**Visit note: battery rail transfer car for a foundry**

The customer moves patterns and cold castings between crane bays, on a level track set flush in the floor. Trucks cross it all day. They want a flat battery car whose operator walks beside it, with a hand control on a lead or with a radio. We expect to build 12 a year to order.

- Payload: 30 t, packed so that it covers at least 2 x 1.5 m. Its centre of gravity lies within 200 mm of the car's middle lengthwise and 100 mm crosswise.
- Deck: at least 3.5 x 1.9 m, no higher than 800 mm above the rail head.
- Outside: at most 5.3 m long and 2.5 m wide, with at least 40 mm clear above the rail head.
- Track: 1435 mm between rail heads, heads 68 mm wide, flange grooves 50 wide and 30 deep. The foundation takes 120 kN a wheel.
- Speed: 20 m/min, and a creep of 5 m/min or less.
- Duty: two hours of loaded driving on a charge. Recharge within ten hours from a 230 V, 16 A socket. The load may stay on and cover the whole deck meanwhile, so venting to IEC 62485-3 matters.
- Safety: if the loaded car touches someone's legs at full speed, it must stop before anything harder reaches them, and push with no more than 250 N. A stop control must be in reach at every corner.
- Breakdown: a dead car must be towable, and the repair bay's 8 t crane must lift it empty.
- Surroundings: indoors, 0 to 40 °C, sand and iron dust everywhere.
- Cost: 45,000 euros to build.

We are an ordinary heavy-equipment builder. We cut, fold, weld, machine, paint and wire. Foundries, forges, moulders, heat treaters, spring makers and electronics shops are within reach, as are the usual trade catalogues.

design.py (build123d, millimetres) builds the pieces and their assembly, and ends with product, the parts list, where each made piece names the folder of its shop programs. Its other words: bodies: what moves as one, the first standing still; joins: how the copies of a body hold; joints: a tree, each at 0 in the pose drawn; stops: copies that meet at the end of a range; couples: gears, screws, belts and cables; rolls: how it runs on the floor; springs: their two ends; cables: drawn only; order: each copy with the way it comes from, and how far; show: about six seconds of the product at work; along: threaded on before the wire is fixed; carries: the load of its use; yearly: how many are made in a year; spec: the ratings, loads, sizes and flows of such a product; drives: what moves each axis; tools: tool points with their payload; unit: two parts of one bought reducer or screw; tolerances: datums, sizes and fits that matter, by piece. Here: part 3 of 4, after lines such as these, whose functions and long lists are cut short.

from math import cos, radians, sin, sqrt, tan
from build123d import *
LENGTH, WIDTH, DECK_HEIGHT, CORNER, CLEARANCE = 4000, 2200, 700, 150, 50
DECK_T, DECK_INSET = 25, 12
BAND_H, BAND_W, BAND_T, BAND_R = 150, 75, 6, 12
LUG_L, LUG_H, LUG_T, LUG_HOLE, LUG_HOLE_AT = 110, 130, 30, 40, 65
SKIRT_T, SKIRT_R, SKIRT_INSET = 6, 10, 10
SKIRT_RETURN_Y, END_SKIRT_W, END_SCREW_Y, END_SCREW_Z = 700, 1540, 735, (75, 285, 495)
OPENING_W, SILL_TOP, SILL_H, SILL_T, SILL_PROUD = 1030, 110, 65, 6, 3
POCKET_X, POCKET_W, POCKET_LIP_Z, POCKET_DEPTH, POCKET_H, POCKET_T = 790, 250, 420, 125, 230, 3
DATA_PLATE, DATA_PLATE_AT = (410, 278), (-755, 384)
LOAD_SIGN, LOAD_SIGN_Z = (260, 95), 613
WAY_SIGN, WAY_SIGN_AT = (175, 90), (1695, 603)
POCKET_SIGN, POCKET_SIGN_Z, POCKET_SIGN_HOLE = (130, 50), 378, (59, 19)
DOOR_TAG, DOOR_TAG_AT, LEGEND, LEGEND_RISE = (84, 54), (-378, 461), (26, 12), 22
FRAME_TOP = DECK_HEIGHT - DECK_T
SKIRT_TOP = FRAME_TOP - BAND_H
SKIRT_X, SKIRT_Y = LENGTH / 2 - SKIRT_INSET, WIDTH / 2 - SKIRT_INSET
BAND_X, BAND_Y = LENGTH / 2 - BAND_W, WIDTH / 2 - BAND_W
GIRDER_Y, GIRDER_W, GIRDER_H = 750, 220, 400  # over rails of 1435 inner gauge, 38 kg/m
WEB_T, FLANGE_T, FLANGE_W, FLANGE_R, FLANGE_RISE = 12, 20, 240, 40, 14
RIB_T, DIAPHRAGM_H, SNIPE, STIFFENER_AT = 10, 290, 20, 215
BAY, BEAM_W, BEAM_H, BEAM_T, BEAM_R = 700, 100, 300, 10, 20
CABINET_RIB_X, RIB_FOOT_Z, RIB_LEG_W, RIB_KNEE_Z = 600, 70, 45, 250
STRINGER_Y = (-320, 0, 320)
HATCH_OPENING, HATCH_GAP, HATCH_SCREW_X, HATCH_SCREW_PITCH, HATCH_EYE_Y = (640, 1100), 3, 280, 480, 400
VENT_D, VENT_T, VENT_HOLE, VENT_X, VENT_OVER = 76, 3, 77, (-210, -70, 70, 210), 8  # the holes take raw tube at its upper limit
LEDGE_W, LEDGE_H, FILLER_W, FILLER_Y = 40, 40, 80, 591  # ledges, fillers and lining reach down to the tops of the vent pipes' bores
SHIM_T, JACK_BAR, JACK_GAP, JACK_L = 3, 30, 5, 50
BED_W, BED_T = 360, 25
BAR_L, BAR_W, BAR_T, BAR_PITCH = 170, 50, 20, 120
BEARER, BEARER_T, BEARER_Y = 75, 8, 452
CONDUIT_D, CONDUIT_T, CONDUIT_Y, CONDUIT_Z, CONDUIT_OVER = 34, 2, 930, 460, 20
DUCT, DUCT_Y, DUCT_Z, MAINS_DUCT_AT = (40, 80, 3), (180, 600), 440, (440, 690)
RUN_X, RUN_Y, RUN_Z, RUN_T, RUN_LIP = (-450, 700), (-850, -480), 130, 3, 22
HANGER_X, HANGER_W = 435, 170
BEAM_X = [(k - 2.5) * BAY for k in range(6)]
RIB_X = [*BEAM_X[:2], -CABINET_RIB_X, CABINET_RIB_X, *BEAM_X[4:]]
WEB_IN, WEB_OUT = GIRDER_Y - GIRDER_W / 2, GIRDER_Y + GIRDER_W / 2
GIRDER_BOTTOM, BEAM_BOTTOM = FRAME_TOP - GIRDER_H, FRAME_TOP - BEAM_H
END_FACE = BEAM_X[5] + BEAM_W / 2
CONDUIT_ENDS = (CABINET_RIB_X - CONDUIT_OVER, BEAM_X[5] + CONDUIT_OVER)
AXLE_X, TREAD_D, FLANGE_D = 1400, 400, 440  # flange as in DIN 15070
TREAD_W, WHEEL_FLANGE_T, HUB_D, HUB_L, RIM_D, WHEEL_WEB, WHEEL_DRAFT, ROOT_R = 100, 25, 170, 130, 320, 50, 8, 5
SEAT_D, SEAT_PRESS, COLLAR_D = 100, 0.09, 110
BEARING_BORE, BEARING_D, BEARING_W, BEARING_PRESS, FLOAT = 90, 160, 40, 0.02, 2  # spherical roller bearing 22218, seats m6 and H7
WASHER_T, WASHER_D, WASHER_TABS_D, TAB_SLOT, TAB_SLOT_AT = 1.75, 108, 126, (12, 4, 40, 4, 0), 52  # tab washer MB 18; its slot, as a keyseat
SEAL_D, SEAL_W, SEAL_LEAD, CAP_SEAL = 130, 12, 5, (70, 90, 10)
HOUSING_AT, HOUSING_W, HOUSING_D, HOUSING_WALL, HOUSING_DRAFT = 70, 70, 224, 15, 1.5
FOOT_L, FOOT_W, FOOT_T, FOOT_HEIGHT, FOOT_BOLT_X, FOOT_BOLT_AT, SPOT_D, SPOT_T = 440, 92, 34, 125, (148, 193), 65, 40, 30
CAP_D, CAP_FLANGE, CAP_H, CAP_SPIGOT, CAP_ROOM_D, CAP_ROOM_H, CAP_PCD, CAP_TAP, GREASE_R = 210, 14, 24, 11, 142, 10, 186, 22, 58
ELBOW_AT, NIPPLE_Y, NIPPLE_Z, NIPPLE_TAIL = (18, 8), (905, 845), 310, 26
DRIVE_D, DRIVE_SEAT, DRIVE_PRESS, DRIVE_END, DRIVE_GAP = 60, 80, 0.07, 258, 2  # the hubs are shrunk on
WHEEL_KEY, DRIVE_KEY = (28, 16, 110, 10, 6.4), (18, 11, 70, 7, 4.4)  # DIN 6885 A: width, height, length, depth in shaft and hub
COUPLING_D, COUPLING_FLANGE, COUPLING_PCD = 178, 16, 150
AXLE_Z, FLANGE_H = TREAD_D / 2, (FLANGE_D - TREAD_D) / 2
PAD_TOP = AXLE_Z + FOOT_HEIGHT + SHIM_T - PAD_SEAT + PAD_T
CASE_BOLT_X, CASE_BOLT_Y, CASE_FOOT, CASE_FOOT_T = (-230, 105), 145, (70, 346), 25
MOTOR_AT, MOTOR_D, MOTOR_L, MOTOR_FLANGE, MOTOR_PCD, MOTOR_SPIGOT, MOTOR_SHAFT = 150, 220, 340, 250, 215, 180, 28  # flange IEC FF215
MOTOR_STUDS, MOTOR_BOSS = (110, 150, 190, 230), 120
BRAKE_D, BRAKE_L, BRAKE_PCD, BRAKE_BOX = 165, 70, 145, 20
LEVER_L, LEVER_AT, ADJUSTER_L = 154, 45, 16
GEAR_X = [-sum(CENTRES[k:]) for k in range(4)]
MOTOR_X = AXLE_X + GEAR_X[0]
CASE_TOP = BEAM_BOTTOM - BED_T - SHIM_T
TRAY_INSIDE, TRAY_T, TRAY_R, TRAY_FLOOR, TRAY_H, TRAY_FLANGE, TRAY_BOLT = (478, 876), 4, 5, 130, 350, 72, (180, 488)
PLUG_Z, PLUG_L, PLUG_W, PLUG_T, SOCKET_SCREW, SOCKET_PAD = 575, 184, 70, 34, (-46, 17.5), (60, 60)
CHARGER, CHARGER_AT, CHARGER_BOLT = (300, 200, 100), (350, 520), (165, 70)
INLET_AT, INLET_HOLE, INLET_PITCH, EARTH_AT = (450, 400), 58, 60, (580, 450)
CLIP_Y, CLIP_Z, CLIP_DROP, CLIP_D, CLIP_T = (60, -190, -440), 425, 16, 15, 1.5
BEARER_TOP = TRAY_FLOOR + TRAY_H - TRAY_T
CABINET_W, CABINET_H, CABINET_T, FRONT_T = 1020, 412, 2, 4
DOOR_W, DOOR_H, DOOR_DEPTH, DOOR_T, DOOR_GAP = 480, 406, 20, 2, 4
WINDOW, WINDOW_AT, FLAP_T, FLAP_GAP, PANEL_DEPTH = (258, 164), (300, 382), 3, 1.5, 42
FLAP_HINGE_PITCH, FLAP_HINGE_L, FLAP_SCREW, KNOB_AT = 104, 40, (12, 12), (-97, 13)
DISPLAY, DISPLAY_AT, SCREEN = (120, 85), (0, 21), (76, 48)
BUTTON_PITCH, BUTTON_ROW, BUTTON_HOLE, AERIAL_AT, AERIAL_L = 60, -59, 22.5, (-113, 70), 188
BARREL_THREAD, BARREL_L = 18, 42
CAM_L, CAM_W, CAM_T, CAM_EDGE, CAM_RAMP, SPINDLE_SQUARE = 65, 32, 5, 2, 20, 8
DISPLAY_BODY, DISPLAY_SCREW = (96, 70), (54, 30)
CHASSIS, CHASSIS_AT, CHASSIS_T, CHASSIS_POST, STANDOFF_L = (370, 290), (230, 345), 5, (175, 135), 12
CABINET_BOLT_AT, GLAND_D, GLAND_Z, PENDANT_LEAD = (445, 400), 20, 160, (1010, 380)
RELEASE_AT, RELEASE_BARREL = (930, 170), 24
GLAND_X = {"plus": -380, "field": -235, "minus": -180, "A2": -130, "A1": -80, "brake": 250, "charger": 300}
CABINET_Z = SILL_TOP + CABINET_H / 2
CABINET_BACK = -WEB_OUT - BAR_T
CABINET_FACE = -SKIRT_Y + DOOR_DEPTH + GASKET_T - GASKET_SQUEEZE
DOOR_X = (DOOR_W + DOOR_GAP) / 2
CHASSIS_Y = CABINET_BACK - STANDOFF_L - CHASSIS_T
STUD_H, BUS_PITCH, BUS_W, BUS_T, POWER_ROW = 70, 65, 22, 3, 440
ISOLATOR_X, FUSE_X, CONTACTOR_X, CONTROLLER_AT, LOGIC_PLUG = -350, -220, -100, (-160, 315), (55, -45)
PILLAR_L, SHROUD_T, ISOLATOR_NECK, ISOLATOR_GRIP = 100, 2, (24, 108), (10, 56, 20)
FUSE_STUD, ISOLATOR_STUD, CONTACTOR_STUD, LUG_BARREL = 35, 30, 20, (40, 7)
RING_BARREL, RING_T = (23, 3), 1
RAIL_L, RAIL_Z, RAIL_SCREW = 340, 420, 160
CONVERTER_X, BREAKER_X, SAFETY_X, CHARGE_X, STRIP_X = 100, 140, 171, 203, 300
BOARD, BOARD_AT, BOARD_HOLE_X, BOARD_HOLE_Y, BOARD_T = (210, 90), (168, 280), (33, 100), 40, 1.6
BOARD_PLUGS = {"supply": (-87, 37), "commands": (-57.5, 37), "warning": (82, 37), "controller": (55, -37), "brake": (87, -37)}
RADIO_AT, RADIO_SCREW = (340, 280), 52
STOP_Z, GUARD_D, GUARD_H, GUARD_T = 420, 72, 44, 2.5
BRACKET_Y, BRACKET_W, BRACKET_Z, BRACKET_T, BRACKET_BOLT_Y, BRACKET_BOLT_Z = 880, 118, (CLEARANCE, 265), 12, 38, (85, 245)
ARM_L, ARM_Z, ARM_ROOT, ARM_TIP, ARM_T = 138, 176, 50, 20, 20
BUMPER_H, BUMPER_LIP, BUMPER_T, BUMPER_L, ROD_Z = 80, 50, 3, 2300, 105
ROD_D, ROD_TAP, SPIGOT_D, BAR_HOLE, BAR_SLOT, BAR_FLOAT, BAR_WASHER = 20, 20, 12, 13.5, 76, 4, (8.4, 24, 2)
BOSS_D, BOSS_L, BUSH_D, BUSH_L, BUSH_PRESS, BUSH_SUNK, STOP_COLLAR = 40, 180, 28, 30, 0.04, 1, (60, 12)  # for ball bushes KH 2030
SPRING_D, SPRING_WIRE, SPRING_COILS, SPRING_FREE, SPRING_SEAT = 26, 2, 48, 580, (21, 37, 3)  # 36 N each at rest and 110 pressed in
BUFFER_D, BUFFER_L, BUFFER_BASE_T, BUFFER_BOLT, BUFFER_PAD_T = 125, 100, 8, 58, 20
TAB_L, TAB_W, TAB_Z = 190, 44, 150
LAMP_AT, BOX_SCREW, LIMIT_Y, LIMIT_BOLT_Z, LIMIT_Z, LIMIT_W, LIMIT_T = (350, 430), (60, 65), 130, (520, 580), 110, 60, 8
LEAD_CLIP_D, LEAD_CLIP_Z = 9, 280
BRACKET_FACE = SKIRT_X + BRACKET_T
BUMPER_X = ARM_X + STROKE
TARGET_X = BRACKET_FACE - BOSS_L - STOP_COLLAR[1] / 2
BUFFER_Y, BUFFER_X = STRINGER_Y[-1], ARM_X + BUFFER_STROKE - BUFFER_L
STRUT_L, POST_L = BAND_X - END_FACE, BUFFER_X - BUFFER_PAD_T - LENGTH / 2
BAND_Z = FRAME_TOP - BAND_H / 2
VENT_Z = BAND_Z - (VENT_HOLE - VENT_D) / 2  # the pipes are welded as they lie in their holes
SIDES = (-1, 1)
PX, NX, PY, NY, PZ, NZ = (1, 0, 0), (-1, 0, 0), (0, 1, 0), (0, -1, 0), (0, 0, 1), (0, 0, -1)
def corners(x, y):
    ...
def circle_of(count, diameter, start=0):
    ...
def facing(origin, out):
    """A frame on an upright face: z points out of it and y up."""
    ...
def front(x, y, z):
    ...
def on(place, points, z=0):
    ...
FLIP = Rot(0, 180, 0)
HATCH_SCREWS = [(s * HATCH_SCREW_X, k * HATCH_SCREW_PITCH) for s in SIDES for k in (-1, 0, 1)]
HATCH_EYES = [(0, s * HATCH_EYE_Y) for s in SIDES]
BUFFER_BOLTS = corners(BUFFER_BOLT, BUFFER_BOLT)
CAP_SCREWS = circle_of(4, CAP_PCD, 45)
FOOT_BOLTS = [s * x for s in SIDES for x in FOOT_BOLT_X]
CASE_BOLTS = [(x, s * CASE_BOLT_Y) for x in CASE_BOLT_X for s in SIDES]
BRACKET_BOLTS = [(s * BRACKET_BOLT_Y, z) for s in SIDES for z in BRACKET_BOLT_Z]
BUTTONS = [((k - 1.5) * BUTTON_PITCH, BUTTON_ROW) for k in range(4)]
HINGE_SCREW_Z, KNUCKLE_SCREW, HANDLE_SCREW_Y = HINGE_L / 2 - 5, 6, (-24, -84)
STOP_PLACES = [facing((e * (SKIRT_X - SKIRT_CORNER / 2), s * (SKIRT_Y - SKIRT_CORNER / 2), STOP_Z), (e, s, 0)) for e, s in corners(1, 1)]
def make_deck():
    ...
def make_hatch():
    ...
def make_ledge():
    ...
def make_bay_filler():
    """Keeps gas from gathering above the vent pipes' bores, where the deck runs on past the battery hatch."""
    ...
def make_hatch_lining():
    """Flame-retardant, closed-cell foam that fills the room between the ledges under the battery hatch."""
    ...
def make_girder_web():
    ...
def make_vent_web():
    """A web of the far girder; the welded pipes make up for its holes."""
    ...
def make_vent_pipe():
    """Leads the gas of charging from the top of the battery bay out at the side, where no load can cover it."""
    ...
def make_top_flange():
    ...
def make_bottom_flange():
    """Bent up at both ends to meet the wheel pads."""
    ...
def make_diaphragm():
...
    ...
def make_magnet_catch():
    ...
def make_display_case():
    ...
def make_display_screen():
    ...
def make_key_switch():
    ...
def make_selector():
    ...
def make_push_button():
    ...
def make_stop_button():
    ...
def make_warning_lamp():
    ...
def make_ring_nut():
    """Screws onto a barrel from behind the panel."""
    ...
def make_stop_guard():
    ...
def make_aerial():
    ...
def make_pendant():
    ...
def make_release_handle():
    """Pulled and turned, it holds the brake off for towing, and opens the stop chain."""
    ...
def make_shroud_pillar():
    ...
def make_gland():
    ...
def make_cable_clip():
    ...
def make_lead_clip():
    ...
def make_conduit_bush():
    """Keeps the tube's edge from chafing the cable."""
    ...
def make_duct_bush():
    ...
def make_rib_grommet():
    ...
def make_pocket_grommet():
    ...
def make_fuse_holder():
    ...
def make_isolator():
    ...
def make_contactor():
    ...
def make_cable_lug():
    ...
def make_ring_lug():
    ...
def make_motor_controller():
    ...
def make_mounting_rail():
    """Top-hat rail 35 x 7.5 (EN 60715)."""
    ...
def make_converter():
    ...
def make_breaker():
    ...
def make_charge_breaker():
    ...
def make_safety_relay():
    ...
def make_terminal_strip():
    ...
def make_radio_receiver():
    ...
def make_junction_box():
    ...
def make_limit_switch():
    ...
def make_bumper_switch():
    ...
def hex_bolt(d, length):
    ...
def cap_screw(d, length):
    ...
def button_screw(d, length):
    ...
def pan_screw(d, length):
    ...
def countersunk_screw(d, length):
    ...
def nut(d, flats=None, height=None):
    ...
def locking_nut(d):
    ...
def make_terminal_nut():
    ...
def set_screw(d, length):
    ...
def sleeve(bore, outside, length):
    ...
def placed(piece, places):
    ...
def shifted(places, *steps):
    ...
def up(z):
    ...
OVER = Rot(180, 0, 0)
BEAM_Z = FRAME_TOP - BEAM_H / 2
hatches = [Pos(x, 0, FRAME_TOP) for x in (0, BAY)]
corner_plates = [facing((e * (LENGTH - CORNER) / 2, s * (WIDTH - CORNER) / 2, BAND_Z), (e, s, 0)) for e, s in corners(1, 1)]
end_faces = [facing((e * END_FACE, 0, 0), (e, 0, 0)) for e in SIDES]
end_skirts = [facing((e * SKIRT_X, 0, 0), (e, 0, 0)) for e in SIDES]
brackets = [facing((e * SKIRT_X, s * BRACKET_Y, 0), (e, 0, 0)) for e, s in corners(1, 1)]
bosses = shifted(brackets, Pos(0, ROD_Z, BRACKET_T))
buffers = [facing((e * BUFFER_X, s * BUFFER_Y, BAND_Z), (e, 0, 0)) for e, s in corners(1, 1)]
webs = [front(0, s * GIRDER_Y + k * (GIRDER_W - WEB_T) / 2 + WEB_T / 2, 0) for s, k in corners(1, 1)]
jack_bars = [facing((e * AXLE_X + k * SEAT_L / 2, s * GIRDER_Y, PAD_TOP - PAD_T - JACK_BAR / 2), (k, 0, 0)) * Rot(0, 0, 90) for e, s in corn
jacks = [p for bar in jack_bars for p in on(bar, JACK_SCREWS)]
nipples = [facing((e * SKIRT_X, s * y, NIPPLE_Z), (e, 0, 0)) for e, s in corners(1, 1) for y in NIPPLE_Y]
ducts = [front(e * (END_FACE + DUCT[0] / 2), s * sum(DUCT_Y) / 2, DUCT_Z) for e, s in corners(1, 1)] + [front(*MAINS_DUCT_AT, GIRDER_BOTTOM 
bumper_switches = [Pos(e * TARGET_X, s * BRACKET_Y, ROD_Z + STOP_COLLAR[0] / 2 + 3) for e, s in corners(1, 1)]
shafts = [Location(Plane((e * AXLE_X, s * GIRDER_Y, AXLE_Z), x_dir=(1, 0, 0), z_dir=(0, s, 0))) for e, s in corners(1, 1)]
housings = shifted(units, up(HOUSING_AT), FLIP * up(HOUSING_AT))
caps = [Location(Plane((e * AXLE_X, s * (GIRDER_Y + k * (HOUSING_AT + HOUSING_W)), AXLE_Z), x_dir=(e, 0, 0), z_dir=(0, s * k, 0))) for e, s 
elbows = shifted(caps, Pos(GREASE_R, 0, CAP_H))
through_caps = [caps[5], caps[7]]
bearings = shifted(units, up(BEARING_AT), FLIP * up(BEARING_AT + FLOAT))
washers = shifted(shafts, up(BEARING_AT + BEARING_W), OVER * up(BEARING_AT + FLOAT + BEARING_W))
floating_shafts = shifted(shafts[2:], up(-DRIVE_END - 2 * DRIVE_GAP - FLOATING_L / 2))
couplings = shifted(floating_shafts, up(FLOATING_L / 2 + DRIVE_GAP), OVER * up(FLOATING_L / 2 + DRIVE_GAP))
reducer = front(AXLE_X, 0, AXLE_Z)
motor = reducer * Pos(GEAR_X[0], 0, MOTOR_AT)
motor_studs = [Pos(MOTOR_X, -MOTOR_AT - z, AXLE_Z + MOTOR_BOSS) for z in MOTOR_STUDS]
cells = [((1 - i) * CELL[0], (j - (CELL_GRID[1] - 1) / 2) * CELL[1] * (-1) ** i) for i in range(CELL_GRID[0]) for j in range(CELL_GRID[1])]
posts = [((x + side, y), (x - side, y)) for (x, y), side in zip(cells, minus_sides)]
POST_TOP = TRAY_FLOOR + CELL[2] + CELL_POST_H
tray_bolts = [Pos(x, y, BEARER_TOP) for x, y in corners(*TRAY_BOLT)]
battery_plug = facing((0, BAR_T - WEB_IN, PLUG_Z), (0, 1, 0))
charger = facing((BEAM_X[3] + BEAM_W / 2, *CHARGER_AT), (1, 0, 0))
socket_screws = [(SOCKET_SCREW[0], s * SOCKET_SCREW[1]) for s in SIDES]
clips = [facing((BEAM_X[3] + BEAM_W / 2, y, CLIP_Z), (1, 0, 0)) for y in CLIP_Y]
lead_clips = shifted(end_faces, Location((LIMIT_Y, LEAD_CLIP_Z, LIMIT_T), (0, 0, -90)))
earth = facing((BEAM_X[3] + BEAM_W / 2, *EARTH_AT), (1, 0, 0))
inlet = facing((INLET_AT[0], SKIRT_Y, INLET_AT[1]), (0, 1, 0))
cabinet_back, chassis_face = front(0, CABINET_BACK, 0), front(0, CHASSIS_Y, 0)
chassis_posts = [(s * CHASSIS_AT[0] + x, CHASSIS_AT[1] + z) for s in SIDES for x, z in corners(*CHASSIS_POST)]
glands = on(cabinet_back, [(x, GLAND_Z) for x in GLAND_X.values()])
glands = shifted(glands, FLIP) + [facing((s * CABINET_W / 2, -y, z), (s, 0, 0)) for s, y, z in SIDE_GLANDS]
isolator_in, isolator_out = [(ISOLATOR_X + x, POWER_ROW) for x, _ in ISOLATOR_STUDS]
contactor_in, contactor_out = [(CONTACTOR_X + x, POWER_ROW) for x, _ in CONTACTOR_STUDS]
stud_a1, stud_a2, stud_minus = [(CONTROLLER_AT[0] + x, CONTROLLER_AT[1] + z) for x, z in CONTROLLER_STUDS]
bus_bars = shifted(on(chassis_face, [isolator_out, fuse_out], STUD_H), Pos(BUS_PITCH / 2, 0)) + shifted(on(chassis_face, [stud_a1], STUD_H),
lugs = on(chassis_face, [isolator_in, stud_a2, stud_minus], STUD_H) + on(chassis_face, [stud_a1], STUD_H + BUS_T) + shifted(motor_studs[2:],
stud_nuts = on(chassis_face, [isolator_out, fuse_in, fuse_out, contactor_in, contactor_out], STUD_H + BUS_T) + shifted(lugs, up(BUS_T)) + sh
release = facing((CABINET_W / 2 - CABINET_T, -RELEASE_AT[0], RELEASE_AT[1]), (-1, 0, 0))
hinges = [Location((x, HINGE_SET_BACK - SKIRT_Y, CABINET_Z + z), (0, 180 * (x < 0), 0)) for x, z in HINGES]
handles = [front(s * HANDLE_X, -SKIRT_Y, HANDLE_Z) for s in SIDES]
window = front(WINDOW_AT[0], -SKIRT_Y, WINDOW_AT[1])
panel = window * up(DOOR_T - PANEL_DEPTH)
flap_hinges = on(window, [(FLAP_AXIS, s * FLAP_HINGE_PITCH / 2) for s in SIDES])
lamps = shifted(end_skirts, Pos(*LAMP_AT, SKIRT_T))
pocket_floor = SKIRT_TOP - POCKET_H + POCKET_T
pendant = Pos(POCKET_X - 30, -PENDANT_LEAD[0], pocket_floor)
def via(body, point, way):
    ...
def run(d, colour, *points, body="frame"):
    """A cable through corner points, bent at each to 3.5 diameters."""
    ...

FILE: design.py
def motor_cables():
    lug_y, lug_z, floor = CHASSIS_Y - STUD_H - LUG_BARREL[1], stud_a1[1] - LUG_BARREL[0], RUN_Z + RUN_T
    leads = [(12, "red", GLAND_X["A1"], lug_y - BUS_T, lug_z, -575), (12, "black", GLAND_X["A2"], lug_y, lug_z, -545),
             (5, "blue", GLAND_X["field"] + 3, CHASSIS_Y - 66, stud_a1[1] - 9, -518), (5, "blue", GLAND_X["field"] - 3, CHASSIS_Y - 66, stud_a1[1] - 9, -508)]
    cables = []
    for (d, colour, x, y, z, lane), stud in zip(leads, reversed(MOTOR_STUDS)):
        reach, height = LUG_BARREL if d == 12 else RING_BARREL
        end = (-MOTOR_AT - stud, AXLE_Z + MOTOR_BOSS + height)
        cables.append(run(d, colour, (x, y, z), (x, y, GLAND_Z), (x, -800, GLAND_Z), (x, lane, floor + d / 2 + 1), (RUN_X[1] - 100, lane, floor + d / 2 + 1),
                          (RUN_X[1] - 40, lane, floor + 2 * RUN_LIP), (MOTOR_X - 170, *end), (MOTOR_X - reach, *end)))
    x, brake_y, box = GLAND_X["brake"], -MOTOR_AT - MOTOR_L - LEVER_AT, AXLE_Z + BRAKE_D / 2 + BRAKE_BOX
    return cables + [run(7, "grey", (*board_pad["brake"],), (board_pad["brake"][0], -940, board_pad["brake"][2]), (x, -960, GLAND_Z), (x, -800, GLAND_Z), (x, -610, floor + 5), (RUN_X[1] + 30, -610, floor + 5),
                         (RUN_X[1] + 60, -570, box + 35), (MOTOR_X, brake_y, box + 35), (MOTOR_X, brake_y, box))]


def release_cables():
    """The wire to the brake's lever, its sheath from the handle in the cabinet, and the lead of the handle's contacts."""
    x, face, wall = MOTOR_X - LEVER_L, -MOTOR_AT - MOTOR_L, CABINET_W / 2 - CABINET_T
    y, z, adjuster = -RELEASE_AT[0], RELEASE_AT[1], face - BRAKE_L - ADJUSTER_L
    sheath = [via("frame", (x, adjuster, AXLE_Z), NY), via("frame", (x, y + 200, AXLE_Z), NY), via("frame", (x - 200, y, z), NX), via("frame", (wall + RELEASE_BARREL, y, z), NX)]
    return [{**run(2, "grey", (x, face - LEVER_AT - 4, AXLE_Z), (x, adjuster, AXLE_Z)), "finish": "steel"}, {"d": 6, "finish": "black rubber", "through": sheath},
            run(4, "yellow", (wall - 12, y, z + 15), (wall - 12, y, 330), (STRIP_X + 72, strip_y, 365), (STRIP_X + 72, strip_y, strip_bottom))]


def grease_lines():
    """Steel tube 6 x 1 from each bearing cap to its nipple, round the wheel and under the girder's nose."""
    lines = []
    for elbow, nipple in zip(elbows, nipples):
        a, b = (elbow * Pos(ELBOW_AT[0], 0, ELBOW_AT[1])).position, (nipple * up(-NIPPLE_TAIL)).position
        e = 1 if b.X > 0 else -1
        lines.append({**run(6, "grey", tuple(a), (e * 1680, a.Y, a.Z), (e * 1780, b.Y, b.Z), tuple(b)), "finish": "zinc steel"})
    return lines


def charger_cables():
    x, under, gland = BEAM_X[3] + BEAM_W / 2 + 30, CHARGER_AT[1] - CHARGER[1] / 2, GLAND_X["charger"]
    lane, high, low = BEAM_X[3] + (BEAM_W + CLIP_D) / 2, CLIP_Z - CLIP_DROP, GIRDER_BOTTOM - DUCT[0] / 2
    return [run(9, "orange", (INLET_AT[0], SKIRT_Y - 50, INLET_AT[1]), (INLET_AT[0], 950, INLET_AT[1]), (INLET_AT[0], 950, low), (x, 430, low), (x, 430, under)),
            run(4, "green", (x, CHARGER_AT[0] + CHARGER[0] / 2, EARTH_AT[1]), (x, EARTH_AT[0] - 66, EARTH_AT[1]), (x - 26.2, EARTH_AT[0] - 38, EARTH_AT[1]), (x - 26.2, EARTH_AT[0] - 23, EARTH_AT[1])),
            run(12, "grey", (x, 250, under), (x, 250, 360), (lane, 170, 360), (lane, 110, high), (lane, -500, high), (lane, -500, 300), (gland, -570, 190), (gland, -720, GLAND_Z), (gland, -960, GLAND_Z), (gland - 30, -960, 320), (gland - 30, strip_y, 350), (gland - 30, strip_y, strip_bottom))]


def end_cables(e):
    x, side, stop = e * (END_FACE + DUCT[0] / 2), 80, BARREL_L - GUARD_T
    start = STRIP_X + 50 * e
    cables = [run(10, "grey", (start, strip_y, strip_top), (start, strip_y, 505), (e * 420, -CONDUIT_Y, 505), (e * 460, -CONDUIT_Y, CONDUIT_Z), (x, -CONDUIT_Y, CONDUIT_Z), (x, -side, CONDUIT_Z))]
    for s in SIDES:
        place = STOP_PLACES[corners(1, 1).index((e, s))]
        cables.append(run(6, "yellow", (x, s * side, DUCT_Z), (x, s * 700, DUCT_Z), (x, s * 880, STOP_Z), tuple((place * up(-stop - 35)).position), tuple((place * up(-stop)).position)))
        cables.append(run(5, "black", (x, s * side, DUCT_Z - 20), (x, s * 680, DUCT_Z - 20), (e * TARGET_X, s * BRACKET_Y, 320), (e * TARGET_X, s * BRACKET_Y, ROD_Z + STOP_COLLAR[0] / 2 + 65)))
    cables.append(run(6, "grey", (e * (END_FACE + 60), 0, DUCT_Z), (e * (END_FACE + 95), 0, DUCT_Z), (e * (END_FACE + 95), e * 170, 300), (e * (END_FACE + 95), e * LAMP_AT[0], LAMP_AT[1]), (e * (SKIRT_X + SKIRT_T - BARREL_L), e * LAMP_AT[0], LAMP_AT[1])))
    clip = (e * (END_FACE + LIMIT_T + LEAD_CLIP_D / 2), e * (LIMIT_Y - CLIP_DROP))
    cables.append(run(6, "grey", (x, e * 40, DUCT_Z - 50), (x, e * 40, 365), (*clip, LEAD_CLIP_Z + 35), (*clip, LEAD_CLIP_Z - 35), (x, e * LIMIT_Y, LIMIT_Z + 80), (x, e * LIMIT_Y, LIMIT_Z + 45)))
    return cables


def pendant_cable():
    """Its coiled part, 2.5 m of cord, lies behind the pocket's lip."""
    y, z = -PENDANT_LEAD[0], PENDANT_LEAD[1]
    cable = run(8, "black", (STRIP_X + 65, strip_y, strip_bottom), (STRIP_X + 65, strip_y, 350), (440, y, z), (POCKET_X - 105, y, z))
    for k in range(56):
        turn = radians(90 * k + 180)
        cable["through"].append(via("frame", (POCKET_X - 60 + 2.1 * k, y + 28 * sin(turn), z - 28 * cos(turn)), (0.05, cos(turn), sin(turn))))
    cable["through"] += [via("frame", (POCKET_X + 84, y + 10, z + 16), (1, 0, -0.2)), via("frame", (POCKET_X + 112, y, z - 28), (0, 0, -1)), via("frame", (POCKET_X + 73, y, pocket_floor + 22), (-1, 0, 0))]
    return cable


def cabinet_wires():
    face, nuts = CHASSIS_Y - 25, CHASSIS_Y - STUD_H - 8
    plug, pad = (CONTROLLER_AT[0] + LOGIC_PLUG[0] + 15, CHASSIS_Y - 66, CONTROLLER_AT[1] + LOGIC_PLUG[1]), board_pad["controller"]
    key_feed, key_input = (BREAKER_X - 8, face - 18, RAIL_Z - 42), (*plug[:2], plug[2] + 6)

    def over(colour, a, b, z):
        return run(3, colour, a, (a[0], a[1], z), (b[0], b[1], z), b)

    def tap(d, colour, stud, aside, y, z, breaker):
        """From a stud, up under the shroud and across to the top of a breaker."""
        x, start = stud[0] + aside, (stud[0], nuts, stud[1] + 7)
        step = [(x, y, stud[1] + 30)] if aside else []
        return run(d, colour, start, *step, (x, y, z), (breaker, y, z), (breaker, face, z), (breaker, face, RAIL_Z + 42))

    def down(colour, a, b, d=3):
        return run(d, colour, a, (a[0], a[1], 352), (b[0], -950, b[2] + 20), (b[0], -950 + 18, b[2]), b)

    def bridges(z, way, *places):
        """24 V looped from terminal to terminal along one side of the strip."""
        return [over("red", (STRIP_X + a, strip_y, z), (STRIP_X + b, strip_y, z), z + 14 * way) for a, b in zip(places, places[1:])]

    return [
        *bridges(strip_top, 1, -68, -50, 20, 50),
        *bridges(strip_bottom, -1, -68, 20, 50),
        tap(3, "red", contactor_in, 0, nuts, 495, BREAKER_X - 8),
        tap(3, "black", stud_minus, 24, nuts - 6, 490, BREAKER_X + 8),
        over("red", (BREAKER_X - 8, face, RAIL_Z - 42), (CONVERTER_X + 8, face, RAIL_Z - 55), 350),
        over("black", (BREAKER_X + 8, face - 8, RAIL_Z - 42), (CONVERTER_X - 8, face - 8, RAIL_Z - 55), 344),
        over("red", (CONVERTER_X + 8, face - 16, RAIL_Z + 55), (STRIP_X - 68, strip_y, strip_top), 492),
        over("blue", (CONVERTER_X - 8, face - 22, RAIL_Z + 55), (STRIP_X - 62, strip_y - 10, strip_top), 497),
        run(6, "yellow", (SAFETY_X, face, RAIL_Z - 50), (SAFETY_X, face, 345), (STRIP_X - 73, strip_y, 345), (STRIP_X - 73, strip_y, strip_bottom)),
        run(5, "grey", (SAFETY_X, face - 30, RAIL_Z + 50), (SAFETY_X, face - 30, 508), (CONTACTOR_X, face - 30, 508), (CONTACTOR_X, face - 30, POWER_ROW + 30)),
        run(4, "red", (STRIP_X - 40, strip_y - 8, strip_bottom), (STRIP_X - 40, strip_y - 8, 360), (CHARGE_X - 8, face - 14, 360), (CHARGE_X - 8, face - 14, RAIL_Z - 42)),
        run(4, "black", (STRIP_X - 34, strip_y + 6, strip_bottom), (STRIP_X - 34, strip_y + 6, 360), (CHARGE_X + 8, face + 8, 360), (CHARGE_X + 8, face + 8, RAIL_Z - 42)),
        tap(4, "red", isolator_in, 0, nuts, 501, CHARGE_X - 8),
        tap(4, "black", stud_minus, 32, nuts - 13, 494, CHARGE_X + 8),
        down("red", (SAFETY_X, face - 14, RAIL_Z - 50), board_pad["supply"], 5),
        down("grey", (STRIP_X - 59, strip_y, strip_bottom), board_pad["commands"], 5),
        down("grey", (STRIP_X - 50, strip_y, strip_bottom), board_pad["warning"], 5),
        run(6, "grey", pad, (pad[0], plug[1], pad[2]), (20, plug[1], pad[2]), (-20, *plug[1:]), plug),
        run(3, "red", key_feed, (*key_feed[:2], 362), (key_feed[0], key_input[1], 362), (key_feed[0], *key_input[1:]), key_input),
        run(5, "grey", (RADIO_AT[0] - 20, strip_y, RADIO_AT[1] + 40), (RADIO_AT[0] - 20, strip_y, strip_bottom))]


def door_cables():
    """The leads of display, aerial and the four controls hang in a loop beside the hinges."""
    (x, z), back = WINDOW_AT, PANEL_DEPTH - SKIRT_Y
    display_z, aerial = z + DISPLAY_AT[1] - DISPLAY_BODY[1] / 2, (x + AERIAL_AT[0], back + 8, z + AERIAL_AT[1])
    loom = run(6, "grey", (STRIP_X + 50, strip_y, strip_bottom), (STRIP_X + 50, strip_y, 355), (425, -960, 340), (425, -960, 230))
    loom["through"] += [via("right door", (390, back + 5, 190), (-1, -0.3, 0)), via("right door", (x, back + 22, z - 110), (0, 0, 1)), via("right door", (x, back + 22, display_z), (0, 0, 1))]
    lead = run(3, "black", (RADIO_AT[0] + 20, strip_y, RADIO_AT[1] - 40), (RADIO_AT[0] + 20, strip_y, 215), (430, -970, 190))
    lead["through"] += [via("right door", (400, back - 5, 170), (-1, -0.3, 0)), via("right door", (aerial[0] - 10, back + 24, z - 110), (0, 0, 1)),
                        via("right door", (aerial[0], back + 24, aerial[2] - 16), (0, 0, 1)), via("right door", aerial, (0, -1, 0))]
    wires = []
    for k, (u, v) in enumerate(BUTTONS, 1):
        start, y, end = STRIP_X + 50 - 6 * k, -960 - 6 * k, z + v - 10.5
        wire = run(5, "yellow", (start, strip_y, strip_bottom), (start, strip_y, 355), (418, y, 335), (418, y, 230))
        wire["through"] += [via("right door", (400, back + 12, 168 + 7 * k), (-1, -0.3, 0)), via("right door", (x + u, back + 30, end - 50), PZ), via("right door", (x + u, back + 30, end), PZ)]
        wires.append(wire)
    return [loom, lead, *wires]


strip_y, strip_top, strip_bottom = CHASSIS_Y - 20, RAIL_Z + 28, RAIL_Z - 28
BOARD_FACE = STANDOFF_L - CHASSIS_T + BOARD_T
board_pad = {name: (BOARD_AT[0] + x, CHASSIS_Y - BOARD_FACE, BOARD_AT[1] + z) for name, (x, z) in BOARD_PLUGS.items()}


if __name__ == "__main__":
    assembly = Compound(children=[
        up(FRAME_TOP) * make_deck(),  # Deck
        *placed(make_hatch(), hatches),  # Hatch
        *placed(make_ledge(), shifted(hatches, Pos(-HATCH_SCREW_X, 0), Pos(HATCH_SCREW_X, 0))),  # Ledge
        *placed(make_bay_filler(), [Pos(0, s * FILLER_Y, FRAME_TOP) for s in SIDES]),  # Bay filler
        hatches[0] * make_hatch_lining(),  # Hatch lining
        *placed(countersunk_screw(12, 45), [p for h in hatches for p in on(h, HATCH_SCREWS, DECK_T)]),  # Hatch screw
        *placed(set_screw(16, 20), [p for h in hatches for p in on(h, HATCH_EYES, DECK_T)]),  # Hatch plug
        *placed(make_girder_web(), webs[:2]),  # Girder web
        *placed(make_vent_web(), webs[2:]),  # Vent web
        *placed(make_vent_pipe(), [facing((x, WIDTH / 2, VENT_Z), PY) for x in VENT_X]),  # Vent pipe
        *placed(make_top_flange(), [Pos(0, s * GIRDER_Y, FRAME_TOP - FLANGE_T) for s in SIDES]),  # Top flange
        *placed(make_bottom_flange(), [Pos(0, s * GIRDER_Y, GIRDER_BOTTOM) for s in SIDES]),  # Bottom flange
        *placed(make_diaphragm(), [facing((x - RIB_T / 2, s * GIRDER_Y, FRAME_TOP - FLANGE_T), (1, 0, 0)) for s in SIDES for x in BEAM_X]),  # Diaphragm

        *placed(make_stiffener(), [facing((e * AXLE_X + k * STIFFENER_AT - RIB_T / 2, s * GIRDER_Y, FRAME_TOP - FLANGE_T), (1, 0, 0)) for s in SIDES for e, k in corners(1, 1)]),  # Stiffener
        *placed(make_wheel_pad(), [Pos(e * AXLE_X, s * GIRDER_Y, PAD_TOP) * OVER for s, e in corners(1, 1)]),  # Wheel pad
        *placed(make_jack_bar(), jack_bars),  # Jack bar
        *placed(make_cross_beam(), [front(BEAM_X[k], 0, BEAM_Z) for k in (1, 2, 4)]),  # Cross beam
        front(BEAM_X[3], 0, BEAM_Z) * make_charger_beam(),  # Charger beam
        *placed(make_end_beam(), [facing((e * BEAM_X[5], 0, BEAM_Z), (0, -e, 0)) for e in SIDES]),  # End beam
        *placed(make_stringer(), [facing((k * BAY, y, BAND_Z), (1, 0, 0)) for k in (-2, -1, 2) for y in STRINGER_Y]),  # Stringer
        *placed(make_outrigger(), [facing((x - s * RIB_T / 2, 0, 0), (s, 0, 0)) for s in SIDES for x in RIB_X]),  # Outrigger
        facing((0, (BAND_W - WIDTH) / 2, BAND_Z), NX) * make_side_band(),  # Side band
        facing((0, (WIDTH - BAND_W) / 2, BAND_Z), PX) * make_far_band(),  # Far band
        *placed(make_end_band(), [facing((e * (LENGTH - BAND_W) / 2, 0, BAND_Z), (0, -e, 0)) for e in SIDES]),  # End band
        *placed(make_corner_plate(), corner_plates),  # Corner plate
        *placed(make_lifting_lug(), shifted(corner_plates, Rot(0, -90, 0) * up(-LUG_T / 2))),  # Lifting lug
        *placed(make_buffer_strut(), shifted(buffers, up(BAND_X - STRUT_L / 2 - BUFFER_X))),  # Buffer strut
        *placed(make_buffer_post(), shifted(buffers, up(-BUFFER_PAD_T - POST_L / 2))),  # Buffer post
        *placed(make_buffer_pad(), shifted(buffers, up(-BUFFER_PAD_T))),  # Buffer pad
        Pos(AXLE_X, 0, BEAM_BOTTOM - BED_T) * make_drive_bed(),  # Drive bed
        *placed(make_mounting_bar(), [front(s * CABINET_BOLT_AT[0], -WEB_OUT, CABINET_BOLT_AT[1]) * Rot(0, 0, 90) for s in SIDES]),  # Mounting bar
        battery_plug * Pos(SOCKET_SCREW[0], 0, -BAR_T) * make_socket_pad(),  # Socket pad
        *placed(make_battery_bearer(), [facing((0, s * BEARER_Y, BEARER_TOP), (-s, 0, 0)) * Rot(0, 0, 180) for s in SIDES]),  # Battery bearer
        *placed(make_conduit(), [facing((e * CONDUIT_ENDS[0], -CONDUIT_Y, CONDUIT_Z), (e, 0, 0)) for e in SIDES]),  # Conduit
        *placed(make_cable_duct(), ducts),  # Cable duct
        Pos(sum(RUN_X) / 2, sum(RUN_Y) / 2, RUN_Z) * make_cable_tray(),  # Cable tray
        *placed(make_tray_hanger(), [facing((e * HANGER_X - SKIRT_T / 2, -GIRDER_Y, RUN_Z + RUN_T), (1, 0, 0)) for e in SIDES]),  # Tray hanger
        Location() * make_left_skirt(),  # Left skirt
        Location() * make_right_skirt(),  # Right skirt
        Location() * make_far_skirt(),  # Far skirt
        *placed(make_end_skirt(), end_skirts),  # End skirt
        *placed(button_screw(6, 12), [p for e in end_skirts for p in on(e, [(s * END_SCREW_Y, z) for s in SIDES for z in END_SCREW_Z], SKIRT_T)]),  # End skirt screw
        facing((0, -SKIRT_Y - SILL_PROUD, SILL_TOP), (-1, 0, 0)) * Rot(0, 0, 180) * make_sill(),  # Sill
        front(POCKET_X, POCKET_DEPTH + SKIRT_T - SKIRT_Y, SKIRT_TOP - POCKET_H / 2) * make_pendant_pocket(),  # Pendant pocket
        front(DATA_PLATE_AT[0], -SKIRT_Y, DATA_PLATE_AT[1]) * make_data_plate(),  # Data plate
        front(0, -WIDTH / 2, LOAD_SIGN_Z) * make_load_sign(),  # Load sign
        *placed(make_direction_sign(), [front(e * WAY_SIGN_AT[0], -WIDTH / 2, WAY_SIGN_AT[1]) for e in SIDES]),  # Direction sign
        front(POCKET_X, -SKIRT_Y, POCKET_SIGN_Z) * make_pocket_sign(),  # Pocket sign

        *placed(make_wheel(), shafts),  # Wheel
        *placed(make_idle_shaft(), shafts[:2]),  # Idle shaft
        *placed(make_driven_shaft(), shafts[2:]),  # Driven shaft
        *placed(make_wheel_key(), shifted(shafts, Pos(SEAT_D / 2 - WHEEL_KEY[3], 0))),  # Wheel key
        *placed(make_wheel_spacer(), shifted(shafts, up(HUB_L / 2))),  # Wheel spacer
        *placed(make_bearing_housing(), housings),  # Bearing housing
        *placed(make_housing_seal(), shifted(housings, up((HOUSING_WALL + SEAL_W) / 2) * OVER)),  # Housing seal
        *placed(make_bearing_outer_ring(), bearings),  # Bearing outer ring
        *placed(make_bearing_inner_ring(), bearings),  # Bearing inner ring
        *placed(make_tab_washer(), washers),  # Tab washer
        *placed(make_lock_nut(), shifted(washers, up(WASHER_T))),  # Lock nut
        *placed(make_locating_ring(), shifted(bearings[::2], up(BEARING_W))),  # Locating ring
        *placed(make_blind_cap(), caps[:5] + caps[6:7]),  # Blind cap
        *placed(make_through_cap(), through_caps),  # Through cap
        *placed(make_cap_seal(), shifted(through_caps, up(CAP_H) * OVER)),  # Cap seal
        *placed(make_grease_elbow(), elbows),  # Grease elbow
        *placed(make_grease_nipple(), nipples),  # Grease nipple
        *placed(nut(10, height=5), shifted(nipples, up(-SKIRT_T) * OVER)),  # Nipple nut
        *placed(cap_screw(10, 30), [p for c in caps for p in on(c, CAP_SCREWS, CAP_FLANGE)]),  # Cap screw
        *placed(hex_bolt(20, 60), shifted(housings, *[Location((x, FOOT_HEIGHT - SPOT_T, FOOT_BOLT_AT), (90, 0, 0)) for x in FOOT_BOLTS])),  # Housing bolt
        *placed(make_housing_shim(), shifted(housings, Location((0, FOOT_HEIGHT + SHIM_T, FOOT_W / 2), (90, 0, 0)))),  # Housing shim
        *placed(hex_bolt(12, JACK_L), shifted(jacks, up(JACK_L - JACK_GAP))),  # Jack screw
        *placed(nut(12, height=6), shifted(jacks, up(JACK_BAR))),  # Jack nut

        *placed(make_floating_shaft(), floating_shafts),  # Floating shaft
        *placed(make_geared_half(), couplings),  # Geared coupling half
        *placed(make_rigid_half(), shifted(couplings, OVER)),  # Rigid coupling half
        *placed(make_drive_key(), shifted(couplings, *[Pos(DRIVE_D / 2 - DRIVE_KEY[3], 0, s * (DRIVE_GAP + DRIVE_SEAT / 2)) for s in (1, -1)])),  # Drive key
        *placed(hex_bolt(10, 45), [p for c in couplings for p in on(c * OVER, circle_of(6, COUPLING_PCD), COUPLING_FLANGE)]),  # Coupling bolt
        *placed(locking_nut(10), [p for c in couplings for p in on(c, circle_of(6, COUPLING_PCD), COUPLING_FLANGE)]),  # Coupling nut
        reducer * make_reducer_case(),  # Reducer case
        reducer * Pos(GEAR_X[0], 0) * make_reducer_input(),  # Reducer input
        reducer * Pos(GEAR_X[1], 0) * make_reducer_second_shaft(),  # Reducer second shaft
        reducer * Pos(GEAR_X[2], 0) * make_reducer_third_shaft(),  # Reducer third shaft
        reducer * make_reducer_output(),  # Reducer output
        *placed(make_reducer_shim(), [Pos(AXLE_X + x, 0, CASE_TOP) for x in CASE_BOLT_X]),  # Reducer shim
        *placed(hex_bolt(20, 50), [Pos(AXLE_X + x, y, CASE_TOP - CASE_FOOT_T) * OVER for x, y in CASE_BOLTS]),  # Reducer bolt
        motor * make_motor_frame(),  # Motor frame
        motor * make_motor_armature(),  # Motor armature
        *placed(hex_bolt(12, 30), on(motor, circle_of(4, MOTOR_PCD, 45), 14)),  # Motor bolt
        motor * up(MOTOR_L) * make_brake_magnet(),  # Brake magnet
        motor * up(MOTOR_L) * make_brake_disc(),  # Brake disc
        *placed(cap_screw(8, 80), on(motor, circle_of(3, BRAKE_PCD, 30), MOTOR_L + BRAKE_L)),  # Brake screw
        release * make_release_handle(),  # Release handle
        release * up(-CABINET_T) * OVER * nut(GLAND_D, 27, 6),  # Release nut

        up(TRAY_FLOOR - TRAY_T) * make_battery_tray(),  # Battery tray
        *placed(make_tray_end(), [Location((0, s * TRAY_INSIDE[1] / 2, BEARER_TOP + TRAY_T), (0, 0, 90 - 90 * s)) for s in SIDES]),  # Tray end
        *placed(hex_bolt(12, 25), shifted(tray_bolts, up(TRAY_T))),  # Tray bolt
        *placed(nut(12, 19, 10), shifted(tray_bolts, up(-BEARER_T) * OVER)),  # Tray nut
        *placed(make_cell(), on(Location(), cells, TRAY_FLOOR)),  # Cell
        Pos(*posts[-1][1], POST_TOP) * make_battery_fuse(),  # Battery fuse
        battery_plug * make_battery_socket(),  # Battery socket
        battery_plug * make_battery_plug(),  # Battery plug
        *placed(cap_screw(6, 45), on(battery_plug, socket_screws, PLUG_T)),  # Socket screw
        charger * make_charger(),  # Charger
        *placed(hex_bolt(8, 16), on(charger, corners(*CHARGER_BOLT), 4)),  # Charger bolt
        *placed(make_cable_clip(), clips),  # Cable clip
        *placed(make_lead_clip(), lead_clips),  # Lead clip
        *placed(pan_screw(6, 10), shifted(clips + lead_clips, up(CLIP_T - 0.1))),  # Clip screw
        earth * sleeve(8.4, 15, 0.8),  # Earth lock washer
        earth * up(0.8) * make_ring_lug(),  # Earth lug
        earth * up(1.8) * hex_bolt(8, 12),  # Earth screw
        inlet * make_mains_inlet(),  # Mains inlet
        *placed(pan_screw(5, 12), on(inlet, corners(INLET_PITCH / 2, INLET_PITCH / 2), 5)),  # Inlet screw

        front(0, CABINET_BACK, CABINET_Z) * make_cabinet_shell(),  # Cabinet shell
        front(0, CABINET_FACE + FRONT_T, CABINET_Z) * make_cabinet_front(),  # Cabinet front
        *placed(hex_bolt(10, 20), on(cabinet_back, [(s * CABINET_BOLT_AT[0], CABINET_BOLT_AT[1] + k * BAR_PITCH / 2) for s, k in corners(1, 1)], CABINET_T)),  # Cabinet bolt
        *placed(make_door_gasket(), [front(s * DOOR_X, CABINET_FACE, CABINET_Z) for s in SIDES]),  # Door gasket
        *placed(make_gland(), glands),  # Gland
        *placed(nut(GLAND_D, 26, 5), shifted(glands, up(-CABINET_T) * OVER)),  # Gland nut
        *placed(sleeve(6, 8.7, STANDOFF_L), on(cabinet_back, chassis_posts)),  # Chassis standoff
        *placed(make_shroud_pillar(), on(chassis_face, chassis_posts[:4])),  # Shroud pillar
        chassis_face * Pos(-CHASSIS_AT[0], CHASSIS_AT[1], PILLAR_L) * make_power_shroud(),  # Power shroud
        *placed(pan_screw(6, 12), on(chassis_face, chassis_posts[:4], PILLAR_L + SHROUD_T) + on(chassis_face, chassis_posts[4:])),  # Chassis screw
        chassis_face * Pos(-CHASSIS_AT[0], CHASSIS_AT[1], -CHASSIS_T) * make_power_chassis(),  # Power chassis
        chassis_face * Pos(*CHASSIS_AT, -CHASSIS_T) * make_control_chassis(),  # Control chassis
        chassis_face * Pos(FUSE_X, POWER_ROW) * make_fuse_holder(),  # Main fuse
        chassis_face * Pos(ISOLATOR_X, POWER_ROW) * make_isolator(),  # Isolator
        chassis_face * Pos(CONTACTOR_X, POWER_ROW) * make_contactor(),  # Main contactor
        chassis_face * Pos(*CONTROLLER_AT) * make_motor_controller(),  # Motor controller
        *placed(pan_screw(5, 10), on(chassis_face, POWER_SCREWS + CONTROL_SCREWS[2:], 4)),  # Switchgear screw
        *placed(make_bus_bar(), bus_bars),  # Bus bar
        *placed(make_cable_lug(), lugs),  # Cable lug
        *placed(make_ring_lug(), motor_studs[:2]),  # Field lug
        *placed(make_terminal_nut(), stud_nuts),  # Terminal nut
        chassis_face * Pos(CHASSIS_AT[0], RAIL_Z) * make_mounting_rail(),  # Mounting rail
        *placed(pan_screw(5, 6), on(chassis_face, CONTROL_SCREWS[:2], 1)),  # Rail screw
        chassis_face * Pos(CONVERTER_X, RAIL_Z) * make_converter(),  # Converter
        chassis_face * Pos(BREAKER_X, RAIL_Z) * make_breaker(),  # Control breaker
        chassis_face * Pos(SAFETY_X, RAIL_Z) * make_safety_relay(),  # Safety relay
        chassis_face * Pos(CHARGE_X, RAIL_Z) * make_charge_breaker(),  # Charge breaker
        chassis_face * Pos(STRIP_X, RAIL_Z) * make_terminal_strip(),  # Terminal strip
        chassis_face * Pos(*RADIO_AT) * make_radio_receiver(),  # Radio receiver
        *placed(sleeve(3, 4.2, STANDOFF_L), on(chassis_face, BOARD_SCREWS, -CHASSIS_T)),  # Board standoff
        chassis_face * Pos(*BOARD_AT, BOARD_FACE - BOARD_T) * make_relay_board(),  # Relay board
        *placed(pan_screw(3, 8), on(chassis_face, BOARD_SCREWS, BOARD_FACE)),  # Board screw

        facing((-DOOR_X, -SKIRT_Y, CABINET_Z), (0, 1, 0)) * make_left_door(),  # Left door
        facing((DOOR_X, -SKIRT_Y, CABINET_Z), (0, 1, 0)) * make_right_door(),  # Right door
        front(DOOR_TAG_AT[0], -SKIRT_Y, DOOR_TAG_AT[1]) * make_door_tag(),  # Door tag
        *placed(make_hinge_base(), hinges),  # Hinge base
        *placed(make_hinge_knuckle(), hinges),  # Hinge knuckle
        *placed(pan_screw(4, 8), shifted(hinges, *[Location((0, HINGE_REACH - 3, s * HINGE_SCREW_Z), (90, 0, 0)) for s in SIDES])),  # Hinge screw
        *placed(pan_screw(4, 8), shifted(hinges, *[Location((-KNUCKLE_REACH - DOOR_T, KNUCKLE_SCREW, s * KNUCKLE_SCREW), (0, -90, 0)) for s in SIDES])),  # Knuckle screw
        *placed(make_handle_plate(), handles),  # Handle plate
        *placed(make_handle_lever(), handles),  # Handle lever
        *placed(pan_screw(4, 6), shifted(handles, *[Pos(0, y, -DOOR_T) * OVER for y in HANDLE_SCREW_Y])),  # Handle screw
        *placed(make_latch_cam(), [h * Location((0, 0, CAM_AT - CAM_T), (0, 0, turn)) for h, turn in zip(handles, (0, 180))]),  # Latch cam
        *placed(sleeve(5.3, 15, 1.2), shifted(handles, up(CAM_AT - CAM_T) * OVER)),  # Cam washer
        *placed(pan_screw(5, 10), shifted(handles, up(CAM_AT - CAM_T - 1.2) * OVER)),  # Cam screw
        panel * up(-DOOR_T) * make_control_panel(),  # Control panel
        panel * Pos(*DISPLAY_AT) * make_display_case(),  # Display case
        panel * Pos(*DISPLAY_AT) * make_display_screen(),  # Display screen
        *placed(pan_screw(3, 6), shifted(on(panel * Pos(*DISPLAY_AT), corners(*DISPLAY_SCREW), -DOOR_T), OVER)),  # Display screw
        panel * Pos(*BUTTONS[0]) * make_key_switch(),  # Key switch
        panel * Pos(*BUTTONS[1]) * make_selector(),  # Selector
        *placed(make_push_button(), on(panel, BUTTONS[2:])),  # Push button
        *placed(make_legend_plate(), on(panel * Pos(0, LEGEND_RISE), BUTTONS)),  # Legend plate
        *placed(make_ring_nut(), on(panel, BUTTONS, -DOOR_T) + shifted(STOP_PLACES + lamps, up(-SKIRT_T))),  # Ring nut
        panel * Pos(*AERIAL_AT) * make_aerial(),  # Aerial
        panel * Pos(*AERIAL_AT, -DOOR_T) * OVER * nut(6),  # Aerial nut
        panel * Pos(*KNOB_AT) * make_magnet_catch(),  # Magnet catch
        panel * Pos(*KNOB_AT, -DOOR_T) * OVER * pan_screw(4, 10),  # Catch screw
        window * up(-FLAP_T) * make_window_flap(),  # Window flap
        window * Pos(*KNOB_AT) * make_flap_knob(),  # Flap knob
        window * Pos(*KNOB_AT, -FLAP_T) * make_flap_strike(),  # Flap strike
        *placed(make_flap_hinge_fixed(), flap_hinges),  # Flap hinge outer leaf
        *placed(make_flap_hinge_moving(), flap_hinges),  # Flap hinge inner leaf
        *placed(pan_screw(3, 10), on(window, flap_screws(1) + flap_screws(-1), 1.5)),  # Flap screw
        *placed(locking_nut(3), shifted(on(window, flap_screws(1), -DOOR_T) + on(window, flap_screws(-1), -FLAP_T), OVER)),  # Flap nut
        pendant * make_pendant(),  # Pendant
        facing((CABINET_RIB_X + RIB_T / 2, -PENDANT_LEAD[0], PENDANT_LEAD[1]), (1, 0, 0)) * make_rib_grommet(),  # Rib grommet
        facing((POCKET_X - POCKET_W / 2, -PENDANT_LEAD[0], PENDANT_LEAD[1]), (1, 0, 0)) * make_pocket_grommet(),  # Pocket grommet

        *placed(make_conduit_bush(), [facing((e * x, -CONDUIT_Y, CONDUIT_Z), (e * s, 0, 0)) for e in SIDES for s, x in zip(SIDES, CONDUIT_ENDS)]),  # Conduit bush
        *placed(make_duct_bush(), shifted(ducts, *[turn * up((DUCT_Y[1] - DUCT_Y[0]) / 2) for turn in (Location(), FLIP)])),  # Duct bush
        *placed(make_stop_guard(), STOP_PLACES),  # Stop guard
        *placed(make_stop_button(), shifted(STOP_PLACES, up(GUARD_T))),  # Stop button
        *placed(make_warning_lamp(), lamps),  # Warning lamp
        *placed(make_junction_box(), shifted(end_faces, Pos(0, DUCT_Z))),  # Junction box
        *placed(pan_screw(6, 12), shifted(end_faces, *[Pos(s * BOX_SCREW[0], DUCT_Z + BOX_SCREW[1], 4) for s in SIDES])),  # Box screw
        *placed(make_limit_bracket(), shifted(end_faces, Pos(LIMIT_Y, 0))),  # Limit bracket
        *placed(hex_bolt(8, 20), shifted(end_faces, *[Pos(LIMIT_Y, z, LIMIT_T) for z in LIMIT_BOLT_Z])),  # Limit bracket bolt
        *placed(make_limit_switch(), shifted(end_faces, Pos(LIMIT_Y, LIMIT_Z, LIMIT_T))),  # Limit switch
        *placed(cap_screw(5, 40), shifted(end_faces, *[Pos(LIMIT_Y, LIMIT_Z + s * 20, LIMIT_T + 34) for s in SIDES])),  # Limit switch screw
        *placed(make_bumper_plate(), brackets),  # Bumper plate
        *placed(make_bumper_arm(), shifted(brackets, Pos(0, ARM_Z, BRACKET_T) * Rot(0, -90, 0) * up(-ARM_T / 2))),  # Bumper arm
        *placed(hex_bolt(10, 30), [p for b in brackets for p in on(b, BRACKET_BOLTS, BRACKET_T)]),  # Bumper bolt
        *placed(locking_nut(10), [p * OVER for b in brackets for p in on(b, BRACKET_BOLTS, -SKIRT_T)]),  # Bumper nut
        *placed(make_guide_boss(), bosses),  # Guide boss
        *placed(make_guide_bush(), shifted(bosses, up(-BUSH_SUNK - BUSH_L), up(BUSH_SUNK - BOSS_L))),  # Guide bush
        *placed(make_bumper_rod(), shifted(bosses, up(-BOSS_L))),  # Bumper rod
        *placed(sleeve(*SPRING_SEAT), bosses),  # Spring seat
        *placed(make_bumper_spring(), shifted(bosses, up(SPRING_SEAT[2]))),  # Bumper spring
        *placed(make_stop_collar(), shifted(bosses, up(-BOSS_L) * OVER)),  # Stop collar
        *placed(cap_screw(8, 25), shifted(bosses, up(-BOSS_L - STOP_COLLAR[1]) * OVER)),  # Collar screw
        *placed(make_bumper_bar(), [facing((e * BUMPER_X, 0, 0), (-e, 0, 0)) for e in SIDES]),  # Bumper bar
        *placed(sleeve(*BAR_WASHER), shifted(bosses, up(BUMPER_X - BRACKET_FACE))),  # Bar washer
        *placed(button_screw(8, 16), shifted(bosses, up(BUMPER_X - BRACKET_FACE + BAR_WASHER[2]))),  # Bar screw
        *placed(make_buffer_base(), buffers),  # Buffer base
        *placed(make_buffer(), buffers),  # Buffer
        *placed(hex_bolt(12, 25), [p for b in buffers for p in on(b, BUFFER_BOLTS, BUFFER_BASE_T)]),  # Buffer bolt
        *placed(make_switch_tab(), [Location((e * (SKIRT_X - SKIRT_T), s * BRACKET_Y, TAB_Z), (0, 0, 90 - 90 * e)) for e, s in corners(1, 1)]),  # Switch tab
        *placed(make_bumper_switch(), bumper_switches),  # Bumper switch

        *placed(nut(18, 24, 4), [Pos(p.position.X, p.position.Y, z) for p in bumper_switches for z in (TAB_Z - 4, TAB_Z + SKIRT_T)]),  # Switch nut
    ])
    assembly.location = up(FLANGE_H)


# The product

YELLOW, GREY, DARK = "#e2ad08 paint", "#c4c4be paint", "#3a3f44 paint"
S235, S355, SHEET = "mild steel S235", "structural steel S355", "steel DC01"


def made(material, finish, *names):
    return {name: {"folder": name.lower().replace(" ", "_"), "material": material, "finish": finish} for name in names}


def bought(name, finish, grams, *threads, material="steel"):
    return {"bought": name, "finish": finish, "grams": grams, "material": material, **({"threads": list(threads)} if threads else {})}


def thread(male, d, pitch, start, end):
    return {"male": male, "d": d, "pitch": pitch, "from": list(start), "to": list(end)}


def barrel(name, finish, grams):
    return bought(name, finish, grams, thread(True, 22, 1, (0, 0, 0), (0, 0, -BARREL_THREAD)), material="PA6")


def studs(points):
    return [thread(True, 8, 1.25, (*p, STUD_H), (*p, STUD_H + 16)) for p in points]


def c(name, *numbers):
    """Names of copies; a range counts as its numbers."""
    return [f"{name}-{k}" for n in numbers or (1,) for k in (n if isinstance(n, range) else (n,))]


def nth(count, k):
    """The numbers of the k-th set of so many copies."""
    return range(count * (k - 1) + 1, count * k + 1)


def first(count):
    return nth(count, 1)


def joined(kind, some, others):
    return [[a, b, kind] for a in some for b in others]


def paired(kind, some, others):
    return [[a, b, kind] for a, b in zip(some, others)]


def put(copies, way=None, travel=900, then=None):
    """One step of assembly: the copies come from that way; with then, their way in has a second leg."""
    if then:
        return {"put": copies, "path": [[v * travel for v in way], *[list(leg) for leg in then]]}
    return {"put": copies, **({"from": list(way), "travel": travel} if way else {})}


def group(name, steps, *way, **more):
    return [{"group": name, "steps": steps}, put([f"@{name}"], *way, **more)]


def cap_of(h):
    return c("Through cap", h // 2 - 2) if h in (6, 8) else c("Blind cap", min(h, 6))


def shaft_of(w):
    return c("Idle shaft", w) if w < 3 else c("Driven shaft", w - 2)


def turning(w):
    return c("Wheel", w) + shaft_of(w) + c("Wheel key", w) + c("Wheel spacer", w) + c("Bearing inner ring", nth(2, w)) + c("Tab washer", nth(2, w)) + c("Lock nut", nth(2, w))


BEAMS = c("End beam", 1) + c("Cross beam", 1, 2) + c("Charger beam") + c("Cross beam", 3) + c("End beam", 2)
CORNER_SKIRTS = c("Left skirt") + c("Far skirt") + c("Right skirt") + c("Far skirt")
WEBS, BANDS = c("Girder web", 1, 2) + c("Vent web", 1, 2), c("Side band") + c("Far band")
DOWN = (0, 0, -900)


def frame_joins():
    """MAG fillet welds."""
    joins = []
    for g in (1, 2):
        pair, side = WEBS[2 * g - 2:2 * g], [BANDS[g - 1]]
        joins += joined("weld", pair, c("Top flange", g) + c("Bottom flange", g) + c("Wheel pad", nth(2, g)) + c("End band", 1, 2))
        joins += joined("weld", c("Bottom flange", g), c("Wheel pad", nth(2, g)))  # throat 10, right across: the flange's pull runs on into the pads
        joins += joined("weld", pair + c("Top flange", g), c("Diaphragm", nth(6, g)) + c("Stiffener", nth(4, g)))
        joins += joined("weld", [WEBS[g]], BEAMS)
        joins += joined("weld", c("Outrigger", nth(6, g)), [WEBS[3 * g - 3]] + side)
        joins += joined("weld", c("Battery bearer", g), BEAMS[2:4] + c("Tray nut", g, g + 2)) + joined("weld", c("Conduit", g), c("Outrigger", nth(3, g)))
        joins += joined("weld", c("End beam", g), c("Cable duct", nth(2, g))) + joined("weld", c("Tray hanger", g), c("Bottom flange") + c("Cable tray"))
        joins += joined("weld", side, c("Corner plate", g, g + 2)) + joined("weld", c("End band", g), c("Corner plate", nth(2, g)) + c("Buffer post", nth(2, g)))
        joins += joined("weld", c("Buffer strut", nth(2, g)), c("End beam", g) + c("End band", g))
    for k in first(4):
        joins += joined("weld", c("Wheel pad", k), c("Stiffener", nth(2, k)) + c("Jack bar", nth(2, (1, 3, 2, 4)[k - 1])))
    for k, bay in enumerate((0, 1, 4), 1):
        joins += joined("weld", c("Stringer", nth(3, k)), BEAMS[bay:bay + 2])
    joins += joined("weld", c("Deck"), BEAMS + WEBS + BANDS + c("End band", 1, 2) + c("Stringer", first(9)) + c("Outrigger", first(12)))
    joins += joined("weld", c("Vent pipe", first(4)), WEBS[2:] + c("Far band")) + paired("weld", c("Buffer post", first(4)), c("Buffer pad", first(4)))
    joins += paired("weld", c("Ledge", first(4)), [BEAMS[k] for k in (2, 3, 3, 4)]) + joined("weld", c("Drive bed"), BEAMS[4:]) + joined("weld", c("Bay filler", 1, 2), BEAMS[2:4])
    joins += paired("weld", c("Corner plate", first(4)), c("Lifting lug", first(4))) + paired("weld", c("Mounting bar", 1, 2) + c("Socket pad"), c("Girder web", 1, 1, 2))
    joins += joined("weld", c("Bottom flange", 2), c("Cable duct", 5)) + paired("weld", CORNER_SKIRTS, c("End band", 1, 1, 2, 2)) + paired("weld", c("Bumper plate", first(4)), c("Guide boss", first(4)))
    joins += joined("weld", c("Left skirt"), c("Side band", 1) + c("Outrigger", 1, 2, 3) + c("Sill")) + joined("weld", c("Far skirt"), c("Far band") + c("Outrigger", nth(6, 2)))
    joins += joined("weld", c("Right skirt"), c("Side band", 1) + c("Outrigger", 4, 5, 6) + c("Sill") + c("Pendant pocket"))
    joins += paired("weld", CORNER_SKIRTS, c("Switch tab", first(4))) + paired("weld", c("Bumper plate", first(4)), c("Bumper arm", first(4)))
    return joins + joined("weld", c("Battery tray"), c("Tray end", 1, 2)) + joined("weld", c("Cabinet shell"), c("Cabinet front")) + joined("weld", c("Right door"), c("Control panel"))
